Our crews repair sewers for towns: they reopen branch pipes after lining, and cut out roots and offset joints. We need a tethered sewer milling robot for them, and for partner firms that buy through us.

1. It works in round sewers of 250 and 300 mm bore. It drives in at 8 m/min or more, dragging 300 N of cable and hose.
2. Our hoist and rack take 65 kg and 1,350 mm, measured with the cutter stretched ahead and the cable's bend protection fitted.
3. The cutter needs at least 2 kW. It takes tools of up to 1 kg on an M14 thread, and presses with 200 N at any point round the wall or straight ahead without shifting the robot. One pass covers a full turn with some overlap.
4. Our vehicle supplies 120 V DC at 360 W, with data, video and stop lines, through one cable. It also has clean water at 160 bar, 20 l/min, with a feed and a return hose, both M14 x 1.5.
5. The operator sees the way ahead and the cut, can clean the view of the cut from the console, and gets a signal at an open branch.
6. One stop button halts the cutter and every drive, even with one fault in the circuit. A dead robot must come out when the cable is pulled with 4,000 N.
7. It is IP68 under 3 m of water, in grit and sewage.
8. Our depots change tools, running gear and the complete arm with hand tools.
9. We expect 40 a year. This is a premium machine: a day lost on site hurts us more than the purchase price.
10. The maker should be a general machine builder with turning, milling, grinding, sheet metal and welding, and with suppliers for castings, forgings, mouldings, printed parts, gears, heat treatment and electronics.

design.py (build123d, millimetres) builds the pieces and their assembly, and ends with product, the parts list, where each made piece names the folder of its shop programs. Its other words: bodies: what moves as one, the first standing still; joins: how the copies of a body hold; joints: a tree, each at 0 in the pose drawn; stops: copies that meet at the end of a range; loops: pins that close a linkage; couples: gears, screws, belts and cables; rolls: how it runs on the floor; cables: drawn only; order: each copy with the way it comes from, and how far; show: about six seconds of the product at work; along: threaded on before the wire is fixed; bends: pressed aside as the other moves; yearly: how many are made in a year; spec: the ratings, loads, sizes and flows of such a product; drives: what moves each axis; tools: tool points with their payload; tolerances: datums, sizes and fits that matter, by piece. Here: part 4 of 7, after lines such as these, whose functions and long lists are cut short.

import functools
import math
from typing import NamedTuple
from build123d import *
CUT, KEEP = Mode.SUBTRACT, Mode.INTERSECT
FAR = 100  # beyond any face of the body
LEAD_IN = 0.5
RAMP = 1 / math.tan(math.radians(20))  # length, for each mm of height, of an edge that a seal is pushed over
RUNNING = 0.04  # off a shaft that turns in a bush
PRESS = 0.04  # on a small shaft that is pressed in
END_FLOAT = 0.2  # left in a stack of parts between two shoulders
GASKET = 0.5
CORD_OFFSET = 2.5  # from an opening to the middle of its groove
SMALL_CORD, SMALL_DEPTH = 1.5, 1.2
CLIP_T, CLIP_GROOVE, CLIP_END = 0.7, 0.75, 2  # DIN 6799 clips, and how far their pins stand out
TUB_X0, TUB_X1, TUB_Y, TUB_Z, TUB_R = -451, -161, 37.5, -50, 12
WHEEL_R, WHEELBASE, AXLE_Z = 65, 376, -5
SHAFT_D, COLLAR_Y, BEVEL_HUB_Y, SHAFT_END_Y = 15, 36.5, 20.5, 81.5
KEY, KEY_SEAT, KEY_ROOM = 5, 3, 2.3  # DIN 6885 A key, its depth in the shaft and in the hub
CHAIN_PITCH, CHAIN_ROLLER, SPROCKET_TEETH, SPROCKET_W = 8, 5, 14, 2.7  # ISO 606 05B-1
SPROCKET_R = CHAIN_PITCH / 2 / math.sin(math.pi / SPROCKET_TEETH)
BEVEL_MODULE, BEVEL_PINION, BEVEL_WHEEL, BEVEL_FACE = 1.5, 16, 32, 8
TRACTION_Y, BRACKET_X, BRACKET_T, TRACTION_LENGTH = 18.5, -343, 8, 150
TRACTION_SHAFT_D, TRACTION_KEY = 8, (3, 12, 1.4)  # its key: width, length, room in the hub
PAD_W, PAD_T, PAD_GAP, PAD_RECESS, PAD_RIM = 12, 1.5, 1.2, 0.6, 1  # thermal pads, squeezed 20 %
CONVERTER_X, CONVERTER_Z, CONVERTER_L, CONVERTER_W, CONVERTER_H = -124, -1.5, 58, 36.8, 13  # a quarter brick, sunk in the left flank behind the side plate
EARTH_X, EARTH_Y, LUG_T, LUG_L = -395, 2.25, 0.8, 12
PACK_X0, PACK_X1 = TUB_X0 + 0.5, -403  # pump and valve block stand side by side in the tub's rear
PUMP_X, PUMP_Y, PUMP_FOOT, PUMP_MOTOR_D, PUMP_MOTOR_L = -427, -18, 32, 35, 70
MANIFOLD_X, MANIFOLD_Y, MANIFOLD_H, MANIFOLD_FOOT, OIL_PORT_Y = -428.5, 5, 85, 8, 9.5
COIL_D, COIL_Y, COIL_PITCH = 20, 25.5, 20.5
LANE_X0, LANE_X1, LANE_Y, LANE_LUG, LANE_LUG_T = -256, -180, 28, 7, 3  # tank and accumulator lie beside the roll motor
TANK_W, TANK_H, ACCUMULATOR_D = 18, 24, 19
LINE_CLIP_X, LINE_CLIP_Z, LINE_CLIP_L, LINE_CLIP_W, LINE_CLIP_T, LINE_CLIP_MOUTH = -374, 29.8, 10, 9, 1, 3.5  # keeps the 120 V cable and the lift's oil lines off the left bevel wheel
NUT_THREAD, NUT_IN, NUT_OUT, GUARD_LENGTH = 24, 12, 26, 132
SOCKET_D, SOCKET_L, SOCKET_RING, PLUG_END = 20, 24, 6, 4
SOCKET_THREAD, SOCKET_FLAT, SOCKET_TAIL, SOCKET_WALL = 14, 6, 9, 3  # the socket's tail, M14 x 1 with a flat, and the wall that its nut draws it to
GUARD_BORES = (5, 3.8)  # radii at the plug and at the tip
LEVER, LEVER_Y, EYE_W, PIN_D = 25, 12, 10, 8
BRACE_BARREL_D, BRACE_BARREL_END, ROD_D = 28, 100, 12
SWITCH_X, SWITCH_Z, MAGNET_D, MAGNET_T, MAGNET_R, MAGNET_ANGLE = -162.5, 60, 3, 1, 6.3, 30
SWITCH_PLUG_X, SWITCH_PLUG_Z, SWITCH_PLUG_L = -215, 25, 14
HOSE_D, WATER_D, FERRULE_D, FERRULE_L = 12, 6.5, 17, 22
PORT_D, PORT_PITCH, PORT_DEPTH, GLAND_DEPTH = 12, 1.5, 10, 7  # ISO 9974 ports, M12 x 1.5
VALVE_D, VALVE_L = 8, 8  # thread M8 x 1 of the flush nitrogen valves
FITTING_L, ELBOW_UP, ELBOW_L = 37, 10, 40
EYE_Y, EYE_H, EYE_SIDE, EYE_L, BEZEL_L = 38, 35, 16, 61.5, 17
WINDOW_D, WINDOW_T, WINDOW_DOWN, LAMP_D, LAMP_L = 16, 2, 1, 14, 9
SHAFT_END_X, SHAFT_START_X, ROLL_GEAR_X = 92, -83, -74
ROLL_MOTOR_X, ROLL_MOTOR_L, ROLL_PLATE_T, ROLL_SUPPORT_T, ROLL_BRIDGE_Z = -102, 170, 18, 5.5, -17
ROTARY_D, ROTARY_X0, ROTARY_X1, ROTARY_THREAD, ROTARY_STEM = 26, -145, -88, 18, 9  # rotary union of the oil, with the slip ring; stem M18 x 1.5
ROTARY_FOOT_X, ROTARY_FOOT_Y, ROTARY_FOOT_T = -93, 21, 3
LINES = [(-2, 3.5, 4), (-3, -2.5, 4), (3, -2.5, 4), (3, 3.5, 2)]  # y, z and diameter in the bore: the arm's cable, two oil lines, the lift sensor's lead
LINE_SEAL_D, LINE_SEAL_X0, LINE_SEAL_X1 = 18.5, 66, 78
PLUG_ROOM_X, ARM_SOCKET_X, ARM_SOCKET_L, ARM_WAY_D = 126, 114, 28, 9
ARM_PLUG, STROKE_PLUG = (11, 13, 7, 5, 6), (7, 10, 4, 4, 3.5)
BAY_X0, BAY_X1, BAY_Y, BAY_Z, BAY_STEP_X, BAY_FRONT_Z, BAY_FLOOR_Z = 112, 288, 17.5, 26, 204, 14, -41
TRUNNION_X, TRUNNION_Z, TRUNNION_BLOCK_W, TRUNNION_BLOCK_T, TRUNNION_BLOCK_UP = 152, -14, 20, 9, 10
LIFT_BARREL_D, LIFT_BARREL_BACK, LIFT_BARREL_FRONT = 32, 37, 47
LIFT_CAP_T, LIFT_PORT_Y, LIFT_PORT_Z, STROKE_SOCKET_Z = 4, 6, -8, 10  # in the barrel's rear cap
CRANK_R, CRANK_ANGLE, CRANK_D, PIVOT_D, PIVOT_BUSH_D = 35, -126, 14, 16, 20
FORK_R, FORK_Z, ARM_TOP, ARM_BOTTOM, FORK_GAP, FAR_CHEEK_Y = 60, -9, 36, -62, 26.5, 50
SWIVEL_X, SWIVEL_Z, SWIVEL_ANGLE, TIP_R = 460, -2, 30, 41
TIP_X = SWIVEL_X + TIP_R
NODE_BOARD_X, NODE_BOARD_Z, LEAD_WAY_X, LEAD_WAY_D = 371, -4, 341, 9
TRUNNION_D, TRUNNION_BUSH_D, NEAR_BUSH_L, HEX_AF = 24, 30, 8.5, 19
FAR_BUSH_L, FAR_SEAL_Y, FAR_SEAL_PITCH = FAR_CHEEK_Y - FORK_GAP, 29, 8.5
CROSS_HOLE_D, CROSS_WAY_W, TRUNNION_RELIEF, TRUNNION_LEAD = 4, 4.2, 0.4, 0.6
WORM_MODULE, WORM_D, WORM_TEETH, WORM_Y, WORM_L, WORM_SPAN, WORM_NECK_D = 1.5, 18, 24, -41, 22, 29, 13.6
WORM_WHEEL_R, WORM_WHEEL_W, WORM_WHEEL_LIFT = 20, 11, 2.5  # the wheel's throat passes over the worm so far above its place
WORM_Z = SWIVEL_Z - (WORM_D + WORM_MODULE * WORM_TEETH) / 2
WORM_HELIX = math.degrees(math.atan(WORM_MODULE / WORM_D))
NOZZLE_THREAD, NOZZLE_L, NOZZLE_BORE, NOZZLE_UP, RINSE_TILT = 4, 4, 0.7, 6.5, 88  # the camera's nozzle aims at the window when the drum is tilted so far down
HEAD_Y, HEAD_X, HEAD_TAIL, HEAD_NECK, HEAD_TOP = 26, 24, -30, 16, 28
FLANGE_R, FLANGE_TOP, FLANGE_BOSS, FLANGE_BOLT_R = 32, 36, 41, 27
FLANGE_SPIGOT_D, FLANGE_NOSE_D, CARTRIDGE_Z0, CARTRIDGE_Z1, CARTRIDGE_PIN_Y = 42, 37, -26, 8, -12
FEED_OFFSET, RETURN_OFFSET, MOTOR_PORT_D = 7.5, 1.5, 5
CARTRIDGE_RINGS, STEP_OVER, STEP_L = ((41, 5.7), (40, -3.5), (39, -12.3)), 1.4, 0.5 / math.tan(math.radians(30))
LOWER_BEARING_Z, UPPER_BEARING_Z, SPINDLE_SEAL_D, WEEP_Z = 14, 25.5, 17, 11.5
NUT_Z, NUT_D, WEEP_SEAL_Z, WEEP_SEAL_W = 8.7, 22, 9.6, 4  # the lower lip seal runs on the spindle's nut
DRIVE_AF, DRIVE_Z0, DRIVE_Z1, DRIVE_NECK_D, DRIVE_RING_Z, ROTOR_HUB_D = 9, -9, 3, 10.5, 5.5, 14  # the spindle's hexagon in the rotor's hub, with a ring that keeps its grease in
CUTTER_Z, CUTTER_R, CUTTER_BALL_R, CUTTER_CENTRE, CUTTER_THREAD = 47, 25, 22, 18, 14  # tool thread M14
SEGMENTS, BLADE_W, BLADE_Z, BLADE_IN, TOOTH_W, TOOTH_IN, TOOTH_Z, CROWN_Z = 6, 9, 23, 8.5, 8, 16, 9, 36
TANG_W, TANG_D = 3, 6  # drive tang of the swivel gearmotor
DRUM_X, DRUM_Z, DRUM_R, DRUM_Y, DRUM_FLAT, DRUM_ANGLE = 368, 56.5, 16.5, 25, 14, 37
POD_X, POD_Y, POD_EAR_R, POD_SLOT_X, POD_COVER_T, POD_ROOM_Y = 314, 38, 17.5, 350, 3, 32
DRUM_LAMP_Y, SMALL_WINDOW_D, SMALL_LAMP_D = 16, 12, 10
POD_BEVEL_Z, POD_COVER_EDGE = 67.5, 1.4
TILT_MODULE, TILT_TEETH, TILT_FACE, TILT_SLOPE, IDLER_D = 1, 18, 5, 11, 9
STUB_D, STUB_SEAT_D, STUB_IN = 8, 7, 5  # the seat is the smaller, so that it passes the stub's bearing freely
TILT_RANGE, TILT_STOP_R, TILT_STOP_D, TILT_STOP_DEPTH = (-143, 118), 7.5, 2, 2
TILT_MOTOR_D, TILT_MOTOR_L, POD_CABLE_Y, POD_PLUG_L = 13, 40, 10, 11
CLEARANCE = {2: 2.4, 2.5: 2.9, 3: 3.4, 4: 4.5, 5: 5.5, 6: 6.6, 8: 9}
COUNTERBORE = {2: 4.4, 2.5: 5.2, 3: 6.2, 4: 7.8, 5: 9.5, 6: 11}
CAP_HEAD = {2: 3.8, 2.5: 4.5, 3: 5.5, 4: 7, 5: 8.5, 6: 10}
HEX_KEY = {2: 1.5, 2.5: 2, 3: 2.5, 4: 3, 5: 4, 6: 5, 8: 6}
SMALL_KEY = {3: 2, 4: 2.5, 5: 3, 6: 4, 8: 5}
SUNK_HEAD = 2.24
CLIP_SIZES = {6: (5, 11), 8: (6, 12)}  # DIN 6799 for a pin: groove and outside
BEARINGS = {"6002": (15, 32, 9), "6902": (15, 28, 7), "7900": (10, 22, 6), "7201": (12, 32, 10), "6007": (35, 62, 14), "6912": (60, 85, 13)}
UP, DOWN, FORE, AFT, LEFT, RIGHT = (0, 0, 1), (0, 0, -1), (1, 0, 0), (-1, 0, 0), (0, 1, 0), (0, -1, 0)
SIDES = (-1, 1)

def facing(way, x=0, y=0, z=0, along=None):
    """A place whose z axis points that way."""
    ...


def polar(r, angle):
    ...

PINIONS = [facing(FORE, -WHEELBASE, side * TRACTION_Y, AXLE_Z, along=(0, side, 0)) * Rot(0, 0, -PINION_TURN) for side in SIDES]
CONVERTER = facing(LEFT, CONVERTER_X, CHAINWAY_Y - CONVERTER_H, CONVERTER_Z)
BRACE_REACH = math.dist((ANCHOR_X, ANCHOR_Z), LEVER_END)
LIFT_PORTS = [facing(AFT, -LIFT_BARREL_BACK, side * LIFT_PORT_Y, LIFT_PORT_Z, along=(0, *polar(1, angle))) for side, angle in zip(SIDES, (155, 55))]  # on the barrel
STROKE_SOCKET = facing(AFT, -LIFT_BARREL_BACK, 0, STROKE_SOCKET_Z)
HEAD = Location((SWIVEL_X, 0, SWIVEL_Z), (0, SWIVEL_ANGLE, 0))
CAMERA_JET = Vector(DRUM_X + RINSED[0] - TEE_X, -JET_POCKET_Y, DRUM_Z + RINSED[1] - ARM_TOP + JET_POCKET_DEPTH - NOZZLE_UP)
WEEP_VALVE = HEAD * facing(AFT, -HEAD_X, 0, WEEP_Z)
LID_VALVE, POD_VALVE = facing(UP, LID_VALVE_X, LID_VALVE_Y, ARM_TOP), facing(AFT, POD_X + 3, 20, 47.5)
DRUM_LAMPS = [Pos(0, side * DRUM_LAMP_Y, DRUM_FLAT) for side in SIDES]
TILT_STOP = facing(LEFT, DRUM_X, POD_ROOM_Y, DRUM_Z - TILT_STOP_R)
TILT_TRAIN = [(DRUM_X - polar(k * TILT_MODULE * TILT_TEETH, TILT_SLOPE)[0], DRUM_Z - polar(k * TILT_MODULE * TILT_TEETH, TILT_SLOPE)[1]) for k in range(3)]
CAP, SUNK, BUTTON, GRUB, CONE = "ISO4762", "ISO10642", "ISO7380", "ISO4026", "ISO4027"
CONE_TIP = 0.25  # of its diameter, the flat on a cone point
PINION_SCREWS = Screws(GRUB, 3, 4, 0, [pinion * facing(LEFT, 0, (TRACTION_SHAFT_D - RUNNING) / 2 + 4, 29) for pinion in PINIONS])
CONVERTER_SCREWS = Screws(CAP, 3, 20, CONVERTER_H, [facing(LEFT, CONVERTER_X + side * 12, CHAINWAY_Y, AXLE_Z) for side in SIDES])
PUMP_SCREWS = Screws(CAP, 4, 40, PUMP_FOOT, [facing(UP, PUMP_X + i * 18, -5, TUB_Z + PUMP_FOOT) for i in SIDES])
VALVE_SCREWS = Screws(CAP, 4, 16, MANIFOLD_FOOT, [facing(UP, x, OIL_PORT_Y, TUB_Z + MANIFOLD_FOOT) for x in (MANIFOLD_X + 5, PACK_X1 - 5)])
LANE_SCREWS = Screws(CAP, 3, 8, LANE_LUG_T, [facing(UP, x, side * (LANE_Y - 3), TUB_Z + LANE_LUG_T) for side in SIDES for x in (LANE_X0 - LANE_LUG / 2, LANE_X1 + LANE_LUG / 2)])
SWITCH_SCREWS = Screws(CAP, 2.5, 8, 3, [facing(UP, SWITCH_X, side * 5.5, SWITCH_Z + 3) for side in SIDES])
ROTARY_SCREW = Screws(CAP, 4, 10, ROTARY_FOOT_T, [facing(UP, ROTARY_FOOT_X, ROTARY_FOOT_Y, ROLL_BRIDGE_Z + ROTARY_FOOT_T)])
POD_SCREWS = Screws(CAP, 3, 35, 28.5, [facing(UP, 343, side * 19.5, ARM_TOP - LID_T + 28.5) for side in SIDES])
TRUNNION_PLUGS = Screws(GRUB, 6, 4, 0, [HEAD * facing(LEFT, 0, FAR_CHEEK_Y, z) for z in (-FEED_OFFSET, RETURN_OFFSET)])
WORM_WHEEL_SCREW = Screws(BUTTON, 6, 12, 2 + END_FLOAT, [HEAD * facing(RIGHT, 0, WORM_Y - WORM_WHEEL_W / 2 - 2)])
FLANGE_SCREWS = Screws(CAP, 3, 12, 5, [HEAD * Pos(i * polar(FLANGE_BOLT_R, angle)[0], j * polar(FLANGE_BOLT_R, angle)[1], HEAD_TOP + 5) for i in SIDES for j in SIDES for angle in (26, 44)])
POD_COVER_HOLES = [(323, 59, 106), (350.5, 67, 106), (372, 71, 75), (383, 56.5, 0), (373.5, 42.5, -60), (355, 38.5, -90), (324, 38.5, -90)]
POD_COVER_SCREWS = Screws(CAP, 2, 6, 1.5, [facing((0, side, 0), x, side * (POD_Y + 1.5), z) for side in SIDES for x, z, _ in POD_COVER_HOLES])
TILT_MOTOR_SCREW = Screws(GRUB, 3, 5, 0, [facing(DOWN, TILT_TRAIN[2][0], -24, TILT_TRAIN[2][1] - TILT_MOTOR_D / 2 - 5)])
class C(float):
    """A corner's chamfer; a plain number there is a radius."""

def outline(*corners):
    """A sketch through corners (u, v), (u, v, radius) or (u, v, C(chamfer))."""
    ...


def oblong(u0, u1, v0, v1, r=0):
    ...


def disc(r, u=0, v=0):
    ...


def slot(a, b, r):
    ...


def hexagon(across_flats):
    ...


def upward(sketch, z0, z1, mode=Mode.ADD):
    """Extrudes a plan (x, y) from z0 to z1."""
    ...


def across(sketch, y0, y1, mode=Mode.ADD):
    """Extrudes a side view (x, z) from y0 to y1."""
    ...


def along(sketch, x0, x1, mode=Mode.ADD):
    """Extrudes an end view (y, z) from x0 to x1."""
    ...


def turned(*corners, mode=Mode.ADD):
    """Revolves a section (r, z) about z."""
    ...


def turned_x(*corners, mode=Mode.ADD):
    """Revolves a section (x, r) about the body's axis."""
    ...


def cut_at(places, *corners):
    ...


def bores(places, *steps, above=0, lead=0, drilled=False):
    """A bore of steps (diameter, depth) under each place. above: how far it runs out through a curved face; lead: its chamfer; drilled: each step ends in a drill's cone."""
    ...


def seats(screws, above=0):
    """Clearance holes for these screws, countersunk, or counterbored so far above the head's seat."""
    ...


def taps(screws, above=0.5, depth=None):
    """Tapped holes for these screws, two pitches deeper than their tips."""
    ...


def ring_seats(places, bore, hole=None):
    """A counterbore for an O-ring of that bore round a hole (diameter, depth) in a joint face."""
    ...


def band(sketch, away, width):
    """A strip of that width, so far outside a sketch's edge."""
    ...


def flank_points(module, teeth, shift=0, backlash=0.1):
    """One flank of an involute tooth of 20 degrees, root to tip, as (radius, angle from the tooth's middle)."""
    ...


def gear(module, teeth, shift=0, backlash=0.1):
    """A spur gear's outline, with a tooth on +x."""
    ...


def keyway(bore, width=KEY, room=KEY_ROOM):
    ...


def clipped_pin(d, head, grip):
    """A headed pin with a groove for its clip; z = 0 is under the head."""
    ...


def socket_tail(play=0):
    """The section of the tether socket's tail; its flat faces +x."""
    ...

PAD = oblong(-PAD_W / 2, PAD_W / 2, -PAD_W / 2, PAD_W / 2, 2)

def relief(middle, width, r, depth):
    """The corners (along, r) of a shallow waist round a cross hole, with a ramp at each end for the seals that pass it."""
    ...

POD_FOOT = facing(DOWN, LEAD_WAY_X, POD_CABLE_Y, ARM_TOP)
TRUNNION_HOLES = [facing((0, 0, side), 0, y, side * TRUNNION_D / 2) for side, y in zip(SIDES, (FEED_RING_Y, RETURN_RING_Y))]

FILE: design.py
def make_motor_housing():
    r = (TRUNNION_D - RUNNING) / 2
    with BuildPart() as housing:
        upward(disc(FLANGE_R) & oblong(-FAR, FAR, -HEAD_Y, HEAD_Y), HEAD_NECK, HEAD_TOP)
        upward(oblong(-HEAD_X, HEAD_X, -HEAD_Y, HEAD_Y, 8.5), HEAD_TAIL, HEAD_NECK)
        for side in SIDES:
            across(outline((side * (HEAD_X - 6), HEAD_TAIL), (side * (HEAD_X + 1), HEAD_TAIL + 7), (side * (HEAD_X + 1), HEAD_TAIL)), -FAR, FAR, CUT)
        across(disc(r), -FORK_GAP - NEAR_BUSH_L, FORK_GAP + FAR_BUSH_L)
        across(hexagon(HEX_AF), WORM_Y - WORM_WHEEL_W / 2 + END_FLOAT, 0)
        for side, y in ((-1, FORK_GAP + NEAR_BUSH_L), (1, FORK_GAP + FAR_BUSH_L)):
            cut_at([facing((0, side, 0), 0, side * y)], (r - TRUNNION_LEAD, 0), (r, 0), (r, -RAMP * TRUNNION_LEAD))
        steps = [corner for d, z in CARTRIDGE_RINGS for corner in ((d / 2 + 0.5, z + STEP_OVER + STEP_L), (d / 2, z + STEP_OVER))]
        turned((0, HEAD_TOP), (FLANGE_SPIGOT_D / 2 + LEAD_IN, HEAD_TOP), (FLANGE_SPIGOT_D / 2, HEAD_TOP - LEAD_IN), *steps, (steps[-1][0], CARTRIDGE_Z0), (0, CARTRIDGE_Z0), mode=CUT)
        # Feed and return run side by side through the far trunnion, each plugged at its end and entered by a cross hole
        bores(TRUNNION_PLUGS.seen_from(HEAD).places, (TRUNNION_PLUGS.d, TRUNNION_PLUGS.length + 1.5), (MOTOR_PORT_D, FAR_CHEEK_Y - 15))
        for hole, offset_z in zip(TRUNNION_HOLES, (FEED_OFFSET, RETURN_OFFSET)):
            cut_at([facing(LEFT)], *[corner[::-1] for corner in relief(hole.position.Y, CROSS_WAY_W, r, TRUNNION_RELIEF)])
            bores([hole], (CROSS_HOLE_D, TRUNNION_D / 2 - offset_z))
        # The water motor's pin takes its torque, and the same hole vents the room under it
        bores([facing(DOWN, 0, CARTRIDGE_PIN_Y, HEAD_TAIL)], (4.2, CARTRIDGE_Z0 - HEAD_TAIL))
        # What weeps from the water motor's shaft leaves through a valve, below the bearings' seal
        bores([HEAD.inverse() * WEEP_VALVE], (5, HEAD_X - FLANGE_SPIGOT_D / 2 + 1))
        taps(FLANGE_SCREWS.seen_from(HEAD))
        taps(WORM_WHEEL_SCREW.seen_from(HEAD))
    return housing.part


def make_motor_flange():
    """Holds the water motor down, and carries the spindle's bearings between their two seals."""
    (_, seat_d, seat_w), r, foot = BEARINGS["7201"], (FLANGE_SPIGOT_D - RUNNING) / 2, CARTRIDGE_Z1 + END_FLOAT
    with BuildPart() as flange:
        turned(
            (seat_d / 2, foot, C(LEAD_IN)), (FLANGE_NOSE_D / 2, foot, C(LEAD_IN)), (FLANGE_NOSE_D / 2, LOWER_BEARING_Z), (r, LOWER_BEARING_Z, C(1)), *ring_groove(r, 22), (r, HEAD_TOP),
            (FLANGE_R, HEAD_TOP), (FLANGE_R, FLANGE_TOP, C(1)),
            (22.5, FLANGE_TOP), (22.5, FLANGE_TOP + 2), (18, FLANGE_BOSS), (seat_d / 2, FLANGE_BOSS, C(LEAD_IN)), (seat_d / 2, UPPER_BEARING_Z), (13.5, UPPER_BEARING_Z),
            (13.5, LOWER_BEARING_Z + seat_w), (seat_d / 2, LOWER_BEARING_Z + seat_w),
        )
        upward(oblong(-FAR, FAR, -2.5, 2.5), 0, WEEP_SEAL_Z - 0.2, CUT)  # way to the gallery round the nose, and so to the weep valve
        upward(oblong(-FAR, FAR, -HEAD_Y, HEAD_Y), 0, FAR, KEEP)
        seats(FLANGE_SCREWS.seen_from(HEAD), above=4)
    return flange.part


def make_spindle():
    """Its slinger throws the grit off the seal, and has flats for the spanner that holds it while the cutter is changed."""
    bore, _, width = BEARINGS["7201"]
    with BuildPart() as spindle:
        r, neck = bore / 2, DRIVE_NECK_D / 2
        groove = [(neck, DRIVE_RING_Z - 0.65), (neck - 0.8, DRIVE_RING_Z - 0.65), (neck - 0.8, DRIVE_RING_Z + 0.65), (neck, DRIVE_RING_Z + 0.65)]
        turned(
            (0, DRIVE_Z0), (neck, DRIVE_Z0, C(1)), *groove, (neck, NUT_Z), (r, NUT_Z + r - neck), (r, LOWER_BEARING_Z - 0.5), (r - 0.7, LOWER_BEARING_Z - 0.5), (r - 0.7, LOWER_BEARING_Z + 1.5), (r, LOWER_BEARING_Z + 1.5),
            (r, UPPER_BEARING_Z + width), (SPINDLE_SEAL_D / 2, UPPER_BEARING_Z + width, C(LEAD_IN)), (SPINDLE_SEAL_D / 2, FLANGE_BOSS + 0.5), (16, FLANGE_BOSS + 0.5), (16, CUTTER_Z, C(1)),
            (5.5, CUTTER_Z), (5.5, CUTTER_Z + 4), (CUTTER_THREAD / 2, CUTTER_Z + 4), (CUTTER_THREAD / 2, CUTTER_Z + 17, C(1.5)), (0, CUTTER_Z + 17),
        )
        upward(disc(r) - hexagon(DRIVE_AF - RUNNING), DRIVE_Z0, DRIVE_Z1, CUT)
        for side in SIDES:
            upward(oblong(-FAR, FAR, side * 13.5, side * FAR), FLANGE_BOSS, CUTTER_Z, CUT)
    return spindle.part


def make_spindle_nut():
    """Sets the spindle's bearings, and its hard, ground rim is the track of their lower seal. A pin spanner turns it."""
    r, rim = BEARINGS["7201"][0] / 2, LOWER_BEARING_Z - 0.5
    with BuildPart() as nut:
        turned((r, NUT_Z), (NUT_D / 2 - 0.4, NUT_Z), (NUT_D / 2, NUT_Z + RAMP * 0.4), (NUT_D / 2, rim), (9, rim), (9, LOWER_BEARING_Z), (r, LOWER_BEARING_Z))
        bores([facing(DOWN, side * 8.3, 0, NUT_Z) for side in SIDES], (2.2, 2.5))
    return nut.part


def make_cutter_body():
    """z = 0 seats on the spindle's slinger."""
    with BuildPart() as body:
        turned((0, 0), (13, 0, C(0.5)), (13, 2), (CUTTER_BALL_R, TOOTH_Z - 1, 3), (CUTTER_BALL_R, CUTTER_CENTRE + CUTTER_BALL_R - 1, 18), (0, CUTTER_CENTRE + CUTTER_BALL_R - 1))
        bores([facing(DOWN)], (CUTTER_THREAD, 20))
        for k in range(SEGMENTS):
            upward(slot(polar(BLADE_IN + BLADE_W / 2, 60 * k + 30), polar(40, 60 * k + 30), BLADE_W / 2 + 0.05), BLADE_Z, FAR, CUT)
            upward(Rot(0, 0, 60 * k) * oblong(TOOTH_IN, 40, -TOOTH_W / 2 - 0.05, TOOTH_W / 2 + 0.05, 2.2), -1, BLADE_Z - 3, CUT)
        upward(slot((-6, 0), (6, 0), 3.05), CROWN_Z, FAR, CUT)
    return body.part


# ---------------------------------------------------------------- arm camera


def pod_outline():
    lower, upper = polar(POD_EAR_R, -60), polar(POD_EAR_R, 106)
    with BuildSketch() as flat:
        with BuildLine():
            ear = ThreePointArc((DRUM_X + lower[0], DRUM_Z + lower[1]), (DRUM_X + POD_EAR_R, DRUM_Z), (DRUM_X + upper[0], DRUM_Z + upper[1]))
            Polyline(ear @ 1, (POD_X, 59), (POD_X, ARM_TOP), (DRUM_X, ARM_TOP), ear @ 0)
        make_face()
        fillet(flat.vertices().group_by(Axis.X)[0], 3.5)
    return flat.sketch


def pod_room():
    """Room of the tilt gears on the near side and of the leads on the far side."""
    first, *others = (disc(TILT_MODULE * (TILT_TEETH + 2) / 2 + 0.5, *centre) for centre in TILT_TRAIN)
    return first + others


def make_pod_housing():
    (_, (idler_x, idler_z), (motor_x, motor_z)) = TILT_TRAIN
    with BuildPart() as housing:
        across(pod_outline(), -POD_Y + GASKET, POD_Y - GASKET)
        across(outline((POD_SLOT_X, 0), (TIP_X, 0), (TIP_X, FAR), (POD_SLOT_X - FAR + POD_BEVEL_Z, FAR), (POD_SLOT_X, POD_BEVEL_Z)), -DRUM_Y - 0.3, DRUM_Y + 0.3, CUT)
        for side in SIDES:
            across(pod_room(), side * POD_ROOM_Y, side * POD_Y, CUT)
        bores([facing((0, side, 0), DRUM_X, side * POD_ROOM_Y, DRUM_Z) for side in SIDES], (STUB_D, POD_ROOM_Y - DRUM_Y), lead=0.3)
        bores([facing(RIGHT, idler_x, -POD_ROOM_Y, idler_z)], (IDLER_D, 5.5), lead=0.3)
        bores([facing(RIGHT, motor_x, -POD_ROOM_Y, motor_z)], (TILT_MOTOR_D + 0.1, 2 * POD_ROOM_Y))
        bores([TILT_STOP], (TILT_STOP_D, POD_ROOM_Y - DRUM_Y))
        ring_seats([POD_FOOT], LEAD_WAY_D, (LEAD_WAY_D, 16))
        bores(TILT_MOTOR_SCREW.places, (3, 6), above=3)
        bores([POD_VALVE], (17.5, 0), (VALVE_D, motor_x - POD_X - 6), above=4)
        seats(POD_SCREWS, above=8)
        taps(POD_COVER_SCREWS)
    return housing.part


def pod_cover(side):
    with BuildPart() as cover:
        across(pod_outline(), side * POD_Y, side * (POD_Y + POD_COVER_T))
        chamfer(cover.edges().group_by(Axis.Y)[-(side > 0)], POD_COVER_EDGE)
        for x, z, angle in POD_COVER_HOLES:
            across(slot((x, z), (x + polar(5, angle)[0], z + polar(5, angle)[1]), COUNTERBORE[2] / 2), side * (POD_Y + POD_COVER_SCREWS.grip), side * FAR, CUT)
        seats(POD_COVER_SCREWS._replace(places=[place for place in POD_COVER_SCREWS.places if place.position.Y * side > 0]))
    return cover.part


def make_pod_near_cover():
    return pod_cover(-1)


def make_pod_far_cover():
    return pod_cover(1)


def make_pod_gasket():
    with BuildPart() as gasket:
        upward(pod_outline() - pod_room(), 0, GASKET)
        bores([Pos(x, z, GASKET) for x, z, _ in POD_COVER_HOLES], (CLEARANCE[2], GASKET))
    return gasket.part


def make_drum():
    """Its axis is y, and it looks along z."""
    window = WINDOW_T + 0.3
    with BuildPart() as drum:
        across(disc(DRUM_R), -DRUM_Y, DRUM_Y)
        upward(oblong(-FAR, FAR, -FAR, FAR), DRUM_FLAT, FAR, CUT)
        bores([Pos(0, 0, DRUM_FLAT)], (WINDOW_D + 0.1, window), (LAMP_D + 0.2, window + LAMP_L), (WATER_D, DRUM_FLAT))
        bores(DRUM_LAMPS, (SMALL_WINDOW_D + 0.1, window), (SMALL_LAMP_D + 0.2, window + 6), (3.5, DRUM_FLAT))
        bores([facing(LEFT, 0, DRUM_Y)], (STUB_SEAT_D, STUB_IN + END_FLOAT), (5, DRUM_Y + DRUM_LAMP_Y + 1), lead=0.3)
        bores([facing(RIGHT, 0, -DRUM_Y)], (STUB_SEAT_D, STUB_IN + END_FLOAT), lead=0.3)
        # The ends of this groove meet the housing's stop pin
        with BuildSketch(Plane.XZ.offset(-DRUM_Y)):
            SlotArc(Edge.make_circle(TILT_STOP_R, start_angle=TILT_RANGE[0] - DRUM_ANGLE, end_angle=TILT_RANGE[1] - DRUM_ANGLE), TILT_STOP_D + 0.1)
        extrude(amount=TILT_STOP_DEPTH, mode=CUT)
    return drum.part


STUB_L = POD_ROOM_Y + 0.5 + TILT_FACE - DRUM_Y + STUB_IN


def stub_side():
    """Pressed into the drum, with its O-ring in the housing's ear. z = 0 is its inner end."""
    press, run = (STUB_SEAT_D + PRESS) / 2, (STUB_D - RUNNING) / 2
    return (press, 0, C(0.3)), (press, STUB_IN), (run, STUB_IN, C(0.2)), (run, 8), (run - 0.8, 8), (run - 0.8, 9.3), (run, 9.3), (run, STUB_L - TILT_FACE)


def make_tilt_stub():
    with BuildPart() as stub:
        seat = (6 + PRESS) / 2
        turned((0, 0), *stub_side(), (seat, STUB_L - TILT_FACE), (seat, STUB_L, C(0.3)), (0, STUB_L))
    return stub.part


def make_lead_stub():
    with BuildPart() as stub:
        turned((2, 0), *stub_side(), (2, STUB_L - TILT_FACE, 1.5))
    return stub.part


def make_idler_pin():
    """. z = 0 is its shoulder."""
    with BuildPart() as pin:
        run, press = (IDLER_D - RUNNING) / 2, (6 + PRESS) / 2
        turned((0, -5.8), (run, -5.8, C(0.3)), (run, 0), (press, 0), (press, TILT_FACE, C(0.3)), (0, TILT_FACE))
    return pin.part


def make_tilt_gear():
    with BuildPart() as wheel:
        upward(gear(TILT_MODULE, TILT_TEETH, backlash=0.08), 0, TILT_FACE)
        bores([facing(DOWN)], (6, TILT_FACE), lead=0.3)
    return wheel.part


def make_tilt_pinion():
    with BuildPart() as pinion:
        upward(gear(TILT_MODULE, TILT_TEETH, backlash=0.08) - (disc(1.5) & oblong(-2, 1, -2, 2)), 0, TILT_FACE)
    return pinion.part


# ---------------------------------------------------------------- bought parts


@functools.cache
def make_screw(standard, d, length):
    r, tip = d / 2, C(round(0.1 * d, 2))
    with BuildPart() as screw:
        if standard == CAP:
            turned((0, -length), (r, -length, tip), (r, 0), (CAP_HEAD[d] / 2, 0), (CAP_HEAD[d] / 2, d, C(0.08 * d)), (0, d))
            upward(hexagon(HEX_KEY[d]), 0.45 * d, d, CUT)
        elif standard == SUNK:
            head = SUNK_HEAD * r
            turned((0, -length), (r, -length, tip), (r, r - head), (head, 0), (0, 0))
            upward(hexagon(SMALL_KEY[d]), -0.44 * d, 0, CUT)
        elif standard == BUTTON:
            turned((0, -length), (r, -length, tip), (r, 0), (0.875 * d, 0), (0.875 * d, 0.08 * d), (0.72 * d, 0.36 * d, 0.5 * d), (0.36 * d, 0.55 * d), (0, 0.55 * d))
            upward(hexagon(SMALL_KEY[d]), 0.2 * d, d, CUT)
        else:
            turned((0, -length), (r, -length, C((1 - CONE_TIP) * r) if standard == CONE else tip), (r, 0), (0, 0))
            upward(hexagon(d / 2), -min(0.5 * d, 0.4 * length), 0, CUT)
    return screw.part


@functools.cache
def make_ring(bore, outside, width, edge=0):
    """A washer, a lip seal, or one ring of a bearing."""
    corner = [C(edge)] if edge else []
    with BuildPart() as ring:
        turned((bore / 2, 0), (outside / 2, 0, *corner), (outside / 2, width, *corner), (bore / 2, width))
    return ring.part


def make_inner_ring(code):
    bore, outside, width = BEARINGS[code]
    return make_ring(bore, round(bore + 0.32 * (outside - bore), 1), width)


def make_outer_ring(code):
    bore, outside, width = BEARINGS[code]
    return make_ring(round(bore + 0.32 * (outside - bore), 1) + 0.6, outside, width, 0.3)


@functools.cache
def make_rod(d, length, edge=0):
    """A dowel, a window, a round lamp or a board camera."""
    corner = [C(edge)] if edge else []
    with BuildPart() as rod:
        turned((0, 0), (d / 2, 0, *corner), (d / 2, length, *corner), (0, length))
    return rod.part


@functools.cache
def make_o_ring(bore, cord):
    with BuildPart() as ring:
        Torus((bore + cord) / 2, cord / 2)
    return ring.part


def make_cord_ring(opening, cord, away=CORD_OFFSET):
    """An O-ring as it lies in the groove round an opening; z = 0 is its middle."""
    path = offset(opening, away).wire()
    with BuildPart() as ring:
        with BuildSketch(Plane(path @ 0, z_dir=path % 0)):
            Circle(cord / 2)
        sweep(path=path)
    return ring.part


@functools.cache
def make_key(length, width=KEY):
    """It lies along z on x = 0."""
    with BuildPart() as key:
        along(slot((0, (width - length) / 2), (0, (length - width) / 2), width / 2), 0, width)
    return key.part


def make_chain():
    """Its origin is on the front axle, in the middle of the links."""
    spans, plate = round(WHEELBASE / CHAIN_PITCH), 3.5
    rollers = [(-k * CHAIN_PITCH, side * SPROCKET_R) for k in range(1, spans) for side in SIDES]
    for x, start in ((0, -90), (-WHEELBASE, 90)):
        rollers += [(x + polar(SPROCKET_R, a)[0], polar(SPROCKET_R, a)[1]) for a in (start + k * 360 / SPROCKET_TEETH for k in range(SPROCKET_TEETH // 2 + 1))]
    with BuildPart() as chain:
        for side in SIDES:
            upward(band(slot((-WHEELBASE, 0), (0, 0), 10), SPROCKET_R - 10, 2 * plate), side * 1.6, side * 3.6)
        with BuildSketch():
            with Locations(*rollers):
                Circle(CHAIN_ROLLER / 2)
        extrude(amount=1.6, both=True)
    return chain.part


def bevel_teeth(teeth, mate):
    """Straight bevel teeth that run to an apex on the origin; the axis is z, and a tooth lies on +x."""
    cone, reach = math.atan2(teeth, mate), BEVEL_MODULE * math.hypot(teeth, mate) / 2
    back, small = reach * math.tan(cone), 1 - BEVEL_FACE / reach
    flank = flank_points(BEVEL_MODULE, 2 * back / BEVEL_MODULE, backlash=0.15)
    points = [(back - 1.6 * BEVEL_MODULE, flank[0][1]), *flank[-4:]]
    shape = [(polar(r, way * a)[0] - back, polar(r, way * a)[1]) for way in SIDES for r, a in points[::way]]
    plane = lambda f: Plane((f * reach * math.sin(cone), 0, f * reach * math.cos(cone)), x_dir=(math.cos(cone), 0, -math.sin(cone)), z_dir=(math.sin(cone), 0, math.cos(cone)))
    tooth = loft([plane(f) * outline(*[(f * u, f * v) for u, v in shape]) for f in (small, 1)], ruled=True, mode=Mode.PRIVATE)
    with PolarLocations(0, teeth):
        add(tooth)
    root = -1.25 * BEVEL_MODULE
    heel = (reach * math.sin(cone) + root * math.cos(cone), reach * math.cos(cone) - root * math.sin(cone))
    return (heel[0] * small, heel[1] * small), heel

def make_bevel_wheel():
    with BuildPart() as wheel:
        toe, heel = bevel_teeth(BEVEL_WHEEL, BEVEL_PINION)
        start, back = BEVEL_HUB_Y - TRACTION_Y, COLLAR_Y - TRACTION_Y
        turned((SHAFT_D / 2, start), (12, start), (12, toe[1] + 1), (toe[0] - 0.5, toe[1] + 1), toe, heel, (heel[0] - 2, back), (SHAFT_D / 2, back))
        upward(keyway(SHAFT_D), 0, FAR, CUT)
        bores([facing(RIGHT, 0, -SHAFT_D / 2 - 4, start + 3)], (4, 5), above=1)
    return wheel.part


def make_bevel_pinion():
    with BuildPart() as pinion:
        toe, heel = bevel_teeth(BEVEL_PINION, BEVEL_WHEEL)
        end = BRACKET_X + WHEELBASE - 1
        turned((TRACTION_SHAFT_D / 2, toe[1] + 0.5), (toe[0] - 1, toe[1] + 0.5), toe, heel, (8.5, heel[1] + 1), (8.5, end), (TRACTION_SHAFT_D / 2, end))
        upward(keyway(TRACTION_SHAFT_D, TRACTION_KEY[0], TRACTION_KEY[2]), 0, FAR, CUT)
        bores(PINION_SCREWS.only(0).seen_from(PINIONS[0]).places, (PINION_SCREWS.d, 5), above=1)
    return pinion.part


def make_worm_wheel():
    """Throated, so that each flank wraps the worm. z = 0 is its middle, and a tooth lies on +x. A gap is one arc about an axis beyond the worm's."""
    centres, half, step = SWIVEL_Z - WORM_Z, WORM_WHEEL_W / 2, 360 / WORM_TEETH
    flank, hob = [polar(r, step / 2 - a) for r, a in flank_points(WORM_MODULE, WORM_TEETH, backlash=0.2)], Axis((centres + 5, 0, 0), LEFT)
    flank.append((flank[-1][0] + 2, flank[-1][1] + 1.2))
    with BuildPart() as wheel:
        revolve(Plane.XZ * (oblong(0, WORM_WHEEL_R, -half, half) - disc(WORM_D / 2 - WORM_MODULE, centres)), Axis.Z)
        section = outline(*flank, *[(u, -v) for u, v in reversed(flank)]).rotate(hob, -45)
        gap = Rot(-WORM_HELIX, 0, 0) * revolve(section, hob, 90, mode=Mode.PRIVATE)
        with PolarLocations(0, WORM_TEETH, start_angle=step / 2):
            add(gap, mode=CUT)
        upward(disc(TRUNNION_D / 2 - 0.3), WORM_Y + FORK_GAP + NEAR_BUSH_L, 0)
        upward(hexagon(HEX_AF + 0.05), -FAR, FAR, CUT)
    return wheel.part


def make_gearmotor(steps, pilot, shaft_d, screws=None):
    """A gearmotor's case behind its face on z = 0. steps: (diameter, to) of gearhead, motor, brake and encoder; pilot: (diameter, height)."""
    with BuildPart() as case:
        wall, start = [(shaft_d / 2 + 0.05, pilot[1]), (pilot[0] / 2, pilot[1]), (pilot[0] / 2, 0)] if pilot else [(shaft_d / 2 + 0.05, 0)], 0
        for d, end in steps:
            wall, start = wall + [(d / 2, -start), (d / 2, -end)], end
        turned(*wall, (0, -start), (0, -6), (shaft_d / 2 + 0.05, -6))
        if screws:
            taps(screws, above=0)
    return case.part


def make_flatted_shaft(d, flat, length, flat_length):
    """A gearmotor's output. Its free end is z = 0, and the flat faces +x."""
    with BuildPart() as shaft:
        turned((0, 0), (d / 2 - 0.01, 0, C(0.3)), (d / 2 - 0.01, length), (0, length))
        upward(oblong(flat, d, -d, d), 0, flat_length, CUT)
    return shaft.part


def make_tang_shaft(z0, z1, tang):
    with BuildPart() as shaft:
        upward(disc(TANG_D / 2), z0, z1)
        upward(disc(TANG_D / 2) & oblong(-FAR, FAR, (RUNNING - TANG_W) / 2, (TANG_W - RUNNING) / 2), z1, z1 + tang)
    return shaft.part


def make_keyed_shaft(d, z0, z1, key, key_start):
    """A gearmotor's output with the key that comes in it, on +x."""
    width, length, room = key
    with BuildPart() as shaft:
        turned((0, z0), ((d - RUNNING) / 2, z0, C(0.3)), ((d - RUNNING) / 2, z1, C(0.3)), (0, z1))
        along(slot((0, key_start + width / 2), (0, key_start + length - width / 2), width / 2), 0, d / 2 + room - 0.2)
    return shaft.part


def make_clevis_pin():
    with BuildPart() as pin:
        clipped_pin(PIN_D, (12, 2), 2 * LEVER_Y)
    return pin.part


def make_clip(pin_d):
    """Its mouth faces +x."""
    groove, outside = CLIP_SIZES[pin_d]
    with BuildPart() as clip:
        upward(disc(outside / 2) - disc(groove / 2) - oblong(0, FAR, -0.425 * groove, 0.425 * groove), 0, CLIP_T)
    return clip.part


def ring_groove(r, z):
    """The corners of a groove for a small O-ring in a wall of that radius, going up."""
    return (r, z - 1), (r - SMALL_DEPTH, z - 1), (r - SMALL_DEPTH, z + 1), (r, z + 1)


def make_tether_socket():
    with BuildPart() as socket:
        r = SOCKET_D / 2
        turned((0, 0), (r, 0, C(0.5)), *ring_groove(r, SOCKET_RING), (r, SOCKET_L, C(0.5)), (0, SOCKET_L))
        upward(socket_tail(), -SOCKET_TAIL, 0)
    return socket.part


def make_tether_plug():
    """The tether's braid is potted in it, and the bend guard is pushed over its barbed tail. z = 0 is the nut's shoulder."""
    tail, bore = GUARD_BORES
    with BuildPart() as shell:
        turned((0, -NUT_IN - 2), (9.4, -NUT_IN - 2, C(0.5)), (9.4, PLUG_END), (tail, PLUG_END), (tail, 16), (tail + 0.5, 16), (tail - 0.5, 22), (bore, 22), (bore, 0), (0, 0))
    return shell.part


def make_earth_lug():
    with BuildPart() as lug:
        upward(disc(4) + oblong(0, LUG_L, -2, 2) - disc(2.15), 0, LUG_T)
        along(disc(2, 0, 2.2), LUG_L - 6, LUG_L)
    return lug.part


def make_lock_nut(d, outside, width):
    """DIN 981; its tapered side is up."""
    with BuildPart() as nut:
        r = outside / 2
        turned((d / 2, 0), (r, 0, C(0.5)), (r, 0.65 * width), (r - width / 2, width), (d / 2, width))
        with PolarLocations(r, 4):
            Box(4, 0.7 * width, 20, mode=CUT)
    return nut.part


def make_socket_nut():
    with BuildPart() as nut:
        upward(hexagon(17) - disc(SOCKET_THREAD / 2), -3, 0)
    return nut.part


def make_rotary_stator():
    """Its foot keeps it from turning."""
    with BuildPart() as stator:
        turned_x((ROTARY_X0, 0), (ROTARY_X0, ROTARY_D / 2, C(1)), (ROTARY_X1, ROTARY_D / 2, C(1)), (ROTARY_X1, 8.05), (ROTARY_X1 - 10, 8.05), (ROTARY_X1 - 10, 0))
        sole, toe = ROLL_BRIDGE_Z, ROTARY_FOOT_Y + 5
        along(outline((10, -4), (10, sole), (toe, sole), (toe, sole + ROTARY_FOOT_T), (13, sole + ROTARY_FOOT_T), (13, -4)), ROTARY_FOOT_X - 4, ROTARY_FOOT_X + 4)
        seats(ROTARY_SCREW)
    return stator.part


def make_rotary_rotor():
    with BuildPart() as rotor:
        turned_x((ROTARY_X1 - 10, 0), (ROTARY_X1 - 10, 8), (SHAFT_START_X, 8), (SHAFT_START_X, ROTARY_THREAD / 2), (SHAFT_START_X + ROTARY_STEM, ROTARY_THREAD / 2, C(0.7)), (SHAFT_START_X + ROTARY_STEM, 0))
        along(hexagon(22), ROTARY_X1 + 0.5, SHAFT_START_X)
    return rotor.part


def make_thermal_pad():
    with BuildPart() as pad:
        upward(PAD, 0, PAD_T)
    return pad.part


def make_line_clip():
    """Its back lies at y = 0, and the lines snap in from above."""
    half, middle = LINE_CLIP_W / 2 + LINE_CLIP_T, -LINE_CLIP_W / 2 - LINE_CLIP_T
    with BuildPart() as clip:
        along(oblong(2 * middle, 0, -half, half, 1.5), 0, LINE_CLIP_L)
        along(oblong(2 * middle + LINE_CLIP_T, -LINE_CLIP_T, -LINE_CLIP_W / 2, LINE_CLIP_W / 2, 1), 0, LINE_CLIP_L, CUT)
        along(oblong(middle - LINE_CLIP_MOUTH / 2, middle + LINE_CLIP_MOUTH / 2, 0, half), 0, LINE_CLIP_L, CUT)
    return clip.part


def make_switch_socket():
    with BuildPart() as socket:
        upward(oblong(-SWITCH_PLUG_L / 2, SWITCH_PLUG_L / 2, -4, 4, 0.5), 0, 6)
    return socket.part


def make_weep_valve():
    with BuildPart() as valve:
        turned((0, -3.5), (2.5, -3.5, C(0.4)), (2.5, 0), (0, 0))
        upward(hexagon(7), 0, 3)
        bores([Pos(0, 0, 3)], (2, 1.5))
    return valve.part


def eye(x, bore, r):
    across(disc(r, x), -EYE_W / 2, EYE_W / 2)
    across(disc(bore / 2, x), -EYE_W, EYE_W, CUT)


def make_brace_barrel():
    """Its origin is the rear eye; it lies along x."""
    with BuildPart() as barrel:
        r = BRACE_BARREL_D / 2
        turned_x((11, 0), (11, r, C(1)), (BRACE_BARREL_END, r, C(1)), (BRACE_BARREL_END, ROD_D / 2 + 0.03), (BRACE_BARREL_END - 12, ROD_D / 2 + 0.03), (BRACE_BARREL_END - 12, 12.5), (18, 12.5), (18, 0))
        across(oblong(0, 12, -7, 7), -EYE_W / 2, EYE_W / 2)
        eye(0, PIN_D, 7.5)
    return barrel.part


def piston_rod(length, bore, r):
    """Its origin is the eye; it lies toward -x."""
    turned_x((-length, 0), (-length, 12.47), (-length + 10, 12.47), (-length + 10, ROD_D / 2), (-r - 5, ROD_D / 2), (-r - 5, 0))
    across(oblong(-r - 6, 0, -5, 5), -EYE_W / 2, EYE_W / 2)
    eye(0, bore, r)


def make_brace_rod():
    with BuildPart() as rod:
        piston_rod(BRACE_REACH - 40, PIN_D, 7.5)
    return rod.part


def nipple(place, plug):
    """What that angled plug is pushed on to."""
    add(place * turned((0, 0), ((plug[2] - RUNNING) / 2, 0), ((plug[2] - RUNNING) / 2, plug[3], C(0.3)), (0, plug[3]), mode=Mode.PRIVATE))


def plug_outlet(plug):
    """How far from its axis, and from its mouth, an angled plug's line leaves."""
    return plug[0] / 2 + 4.5, plug[1] - plug[4] / 2 - 1


@functools.cache
def make_angled_plug(plug):
    """It latches on its nipple. Its mouth is on z = 0, and its line leaves along x."""
    (d, length, bore, depth, outlet_d), (reach, up) = plug, plug_outlet(plug)
    with BuildPart() as body:
        turned((bore / 2, 0, C(0.3)), (d / 2, 0, C(0.3)), (d / 2, length, C(0.8)), (0, length), (0, depth + END_FLOAT), (bore / 2, depth + END_FLOAT))
        along(disc(outlet_d / 2, 0, up), bore / 2, reach)
    return body.part


def make_arm_socket():
    """z = 0 is the shoulder that its plug stops on."""
    with BuildPart() as socket:
        turned((0, -ARM_SOCKET_L), ((ARM_WAY_D - RUNNING) / 2, -ARM_SOCKET_L, C(0.5)), ((ARM_WAY_D - RUNNING) / 2, 0), (0, 0))
        nipple(Location(), ARM_PLUG)
    return socket.part


def make_lift_barrel():
    """Its origin is between the trunnions; it lies along x. Both oil ways and the sensor end in the rear cap."""
    with BuildPart() as barrel:
        r, back, front = LIFT_BARREL_D / 2, -LIFT_BARREL_BACK, LIFT_BARREL_FRONT
        across(disc((ROD_D - RUNNING) / 2), -BAY_Y - TRUNNION_BLOCK_T + 1, BAY_Y + TRUNNION_BLOCK_T - 1)
        across(disc(9), -BAY_Y + 0.1, BAY_Y - 0.1)
        turned_x((back, 0), (back, r, C(1)), (front, r, C(2)), (front, 0))
        turned_x((back + LIFT_CAP_T, 0), (back + LIFT_CAP_T, 12.5), (front - 10, 12.5), (front - 10, ROD_D / 2 + 0.03), (front, ROD_D / 2 + 0.03), (front, 0), mode=CUT)
        bores(LIFT_PORTS, (6, LIFT_CAP_T + 0.5))
        nipple(STROKE_SOCKET, STROKE_PLUG)
    return barrel.part


def make_lift_rod():
    with BuildPart() as rod:
        piston_rod(96, CRANK_D, 10.5)
    return rod.part


def make_pump():
    """The pump's head is its foot, and the motor stands on it."""
    with BuildPart() as pump:
        inner, outer = -0.5, 0.5 - TUB_Y
        upward(outline((PACK_X0, outer, TUB_R), (PACK_X1, outer, 2), (PACK_X1, inner, 2), (PACK_X0, inner, 2)), TUB_Z, TUB_Z + PUMP_FOOT)
        upward(disc(PUMP_MOTOR_D / 2, PUMP_X, PUMP_Y), TUB_Z + PUMP_FOOT - 1, TUB_Z + PUMP_FOOT + PUMP_MOTOR_L)
        seats(PUMP_SCREWS)
    return pump.part


def make_valve_block():
    """An upright manifold with its four coils lying forward, and its ports beside them."""
    with BuildPart() as block:
        outer = TUB_Y - 0.5
        upward(outline((PACK_X0, MANIFOLD_Y), (MANIFOLD_X, MANIFOLD_Y), (MANIFOLD_X, outer), (PACK_X0, outer, TUB_R)), TUB_Z, TUB_Z + MANIFOLD_H)
        upward(oblong(MANIFOLD_X, PACK_X1, MANIFOLD_Y, 2 * OIL_PORT_Y - MANIFOLD_Y), TUB_Z, TUB_Z + MANIFOLD_FOOT)
        for k in range(4):
            along(disc(COIL_D / 2, COIL_Y, TUB_Z + MANIFOLD_H / 2 + (k - 1.5) * COIL_PITCH), MANIFOLD_X, PACK_X1)
        seats(VALVE_SCREWS)
    return block.part


def lane_lugs(side):
    """The foot of a vessel beside the roll motor."""
    upward(oblong(LANE_X0 - LANE_LUG, LANE_X1 + LANE_LUG, side * (LANE_Y - 7), side * (LANE_Y + 1), 3), TUB_Z, TUB_Z + LANE_LUG_T)
    seats(LANE_SCREWS)


def make_oil_tank():
    with BuildPart() as tank:
        along(oblong(-LANE_Y - TANK_W / 2, -LANE_Y + TANK_W / 2, TUB_Z, TUB_Z + TANK_H, 2), LANE_X0, LANE_X1)
        lane_lugs(-1)
    return tank.part


def make_accumulator():
    with BuildPart() as vessel:
        along(disc(ACCUMULATOR_D / 2, LANE_Y - 0.5, TUB_Z + ACCUMULATOR_D / 2 + 0.5), LANE_X0, LANE_X1)
        lane_lugs(1)
    return vessel.part


def make_converter():
    with BuildPart() as brick:
        upward(oblong(-CONVERTER_L / 2, CONVERTER_L / 2, -CONVERTER_W / 2, CONVERTER_W / 2, 2), 0, CONVERTER_H)
        seats(CONVERTER_SCREWS.seen_from(CONVERTER))
    return brick.part


def make_brace_switch():
    with BuildPart() as switch:
        upward(oblong(-4, 4, -8.5, 8.5, 2.4), 0, 3)
        seats(SWITCH_SCREWS.seen_from(Pos(SWITCH_X, 0, SWITCH_Z)))
    return switch.part


def make_zoom_camera():
    """Its flange lies on z = 0, its lens toward +z."""
    with BuildPart() as camera:
        upward(oblong(-10, 7.5, -9, 9, 1), -28, 0)
        upward(oblong(-6, 6.5, -15, 15, 2), -2, 0)
        upward(disc(LAMP_D / 2), 0, BEZEL_L - GASKET - WINDOW_DOWN - WINDOW_T - 0.5)
        bores([Pos(3.5, side * 12) for side in SIDES], (CLEARANCE[2], 2))
    return camera.part


def make_water_motor():
    with BuildPart() as motor:
        wall, start, hub = [], CARTRIDGE_Z0, ROTOR_HUB_D / 2 + 0.05
        for d, z in reversed(CARTRIDGE_RINGS):
            r, end = d / 2 - 0.03, min(z + STEP_OVER + 1, CARTRIDGE_Z1)
            wall, start = wall + [(r, start) if wall else (r, start, C(1)), *ring_groove(r, z), (r, end)], end
        turned((0, CARTRIDGE_Z0), *wall, (hub, CARTRIDGE_Z1), (hub, 2), (17, 2), (17, -20), (0, -20))
        bores([facing(LEFT, 0, r, z) for z in (RETURN_OFFSET, -FEED_OFFSET)], (MOTOR_PORT_D - 0.5, 5), above=1)
        upward(disc(2, 0, CARTRIDGE_PIN_Y), HEAD_TAIL + 0.5, CARTRIDGE_Z0)
    return motor.part


def make_water_rotor():
    """Its hardened hub has a hexagon socket."""
    with BuildPart() as rotor:
        upward(disc(9), -19.9, 1.9)
        upward(disc(ROTOR_HUB_D / 2), 0, CARTRIDGE_Z1)
        with PolarLocations(12, 8):
            with Locations((0, 0, -9)):
                Box(9, 2, 21.8)
        upward(hexagon(DRIVE_AF), DRIVE_Z0 - 1, CARTRIDGE_Z1, CUT)
        bores([Pos(0, 0, CARTRIDGE_Z1)], (DRIVE_NECK_D + 0.05, CARTRIDGE_Z1 - DRIVE_Z1 + 0.5), lead=LEAD_IN)
    return rotor.part


def make_blade():
    """A carbide segment for the cutter's dome; its back is ground away behind the leading edge."""
    with BuildPart() as blade:
        upward(slot((BLADE_IN + BLADE_W / 2, 0), (2 * CUTTER_R, 0), BLADE_W / 2), BLADE_Z, FAR)
        with Locations((0, BLADE_W / 2, CUTTER_CENTRE + 1)):
            Sphere(CUTTER_R, rotation=(0, 0, 180), mode=KEEP)
    return blade.part


def make_tooth():
    with BuildPart() as tooth:
        upward(outline((TOOTH_IN + 0.05, -TOOTH_W / 2, 2.3), (CUTTER_R - 1, -TOOTH_W / 2), (CUTTER_R + 0.5, TOOTH_W / 2), (TOOTH_IN + 0.05, TOOTH_W / 2, 2.3)), TOOTH_Z, BLADE_Z - 3)
    return tooth.part


def make_crown():
    with BuildPart() as crown:
        along(outline((-3, CROWN_Z), (3, CROWN_Z), (3, CROWN_Z + 6), (-3, CROWN_Z + 5)), -6, 6)
    return crown.part


def ferrule(start):
    """The crimped sleeve of a hose end, along z."""
    turned((WATER_D / 2, start - 1), (6.5, start - 1), (6.5, start), (FERRULE_D / 2, start, C(1)), (FERRULE_D / 2, start + FERRULE_L, C(0.5)), (HOSE_D / 2, start + FERRULE_L), (HOSE_D / 2, start + 6), (WATER_D / 2, start + 6))


def make_hose_fitting():
    with BuildPart() as fitting:
        ferrule(FITTING_L - FERRULE_L)
        upward(hexagon(15), 0, 9)
        upward(disc(PORT_D / 2), -PORT_DEPTH, FITTING_L - FERRULE_L)
        upward(disc(WATER_D / 2), -FAR, FAR, CUT)
    return fitting.part


def make_hose_coupling():
    """z = 0 is where the hose ends."""
    with BuildPart() as coupling:
        turned((WATER_D / 2, 0), (HOSE_D / 2, 0), (HOSE_D / 2, -16), (FERRULE_D / 2, -16, C(0.5)), (FERRULE_D / 2, 8, C(1)), (6.5, 8), (6.5, 11), (WATER_D / 2, 11))
        upward(hexagon(17) & disc(9.5), 10, 22)
        upward(disc(WATER_D / 2), 0, 22, CUT)
    return coupling.part


def make_hose_elbow():
    """A banjo whose stem points to -z; the hose leaves along x."""
    with BuildPart() as elbow:
        turned((0, -PORT_DEPTH), (PORT_D / 2, -PORT_DEPTH), (PORT_D / 2, 0), (8.5, 0), (8.5, 16.5, 3), (0, 16.5))
        upward(hexagon(14) & disc(7.9), 15, 20)
        with Locations(Pos(0, 0, ELBOW_UP) * Rot(0, 90, 0)):
            start = ELBOW_L - FERRULE_L
            add(turned((0, 0), (5.5, 0), (5.5, start - 4), (7, start - 4), (7, start), (FERRULE_D / 2, start, C(1)), (FERRULE_D / 2, ELBOW_L, C(0.5)), (0, ELBOW_L), mode=Mode.PRIVATE))
        along(disc(WATER_D / 2, 0, ELBOW_UP), 0, ELBOW_L, CUT)
        upward(disc(WATER_D / 2 + 0.1), -FAR, ELBOW_UP + 4, CUT)
    return elbow.part


def make_rinse_fitting(*ways):
    """Its stem points to -z; tubes leave those ways along x."""
    with BuildPart() as elbow:
        turned((0, -4), (2.5, -4), (2.5, 0), (4, 0), (4, 14, 2), (0, 14))
        upward(hexagon(8.5), 0, 4)
        for way in ways:
            along(disc(3.6, 0, 9.5), 0, way * 10)
            along(disc(4.6, 0, 9.5), way * 9, way * 18)
        along(disc(1.2, 0, 9.5), -18 * (-1 in ways), 18, CUT)
        upward(disc(1.25), -4, 11, CUT)
    return elbow.part


def make_cable_elbow():
    """An angled gland; the cable leaves along x."""
    with BuildPart() as gland:
        turned((0, -GLAND_DEPTH), (PORT_D / 2, -GLAND_DEPTH), (PORT_D / 2, 0), (7.5, 0), (7.5, 16, 4), (0, 16))
        along(disc(6.5, 0, 8.5), 0, 20)
        along(disc(4, 0, 8.5), 0, 20, CUT)
        upward(disc(4.1), -FAR, 13, CUT)
    return gland.part


def make_line_seal():
    """Shuts the roll shaft's bore round the cable, the oil lines and the lift sensor's lead."""
    with BuildPart() as seal:
        along(disc(LINE_SEAL_D / 2 + 0.6) - [disc(d / 2, y, z) for y, z, d in LINES], LINE_SEAL_X0, LINE_SEAL_X1)
    return seal.part


def make_camera_nozzle():
    """Its stem points to -z, and its jet leaves toward +x, slanting up."""
    with BuildPart() as nozzle:
        turned((0, -NOZZLE_L), (NOZZLE_THREAD / 2, -NOZZLE_L, C(0.4)), (NOZZLE_THREAD / 2, 0), (2.5, 0), (2.5, NOZZLE_UP + 1.5, 1), (0, NOZZLE_UP + 1.5))
        upward(hexagon(5.5), 0, 3)
        upward(disc(1), -NOZZLE_L, NOZZLE_UP + 0.5, CUT)
        bores([facing((math.hypot(CAMERA_JET.X, CAMERA_JET.Y), 0, CAMERA_JET.Z), z=NOZZLE_UP, along=LEFT)], (NOZZLE_BORE, 0), above=4)
    return nozzle.part
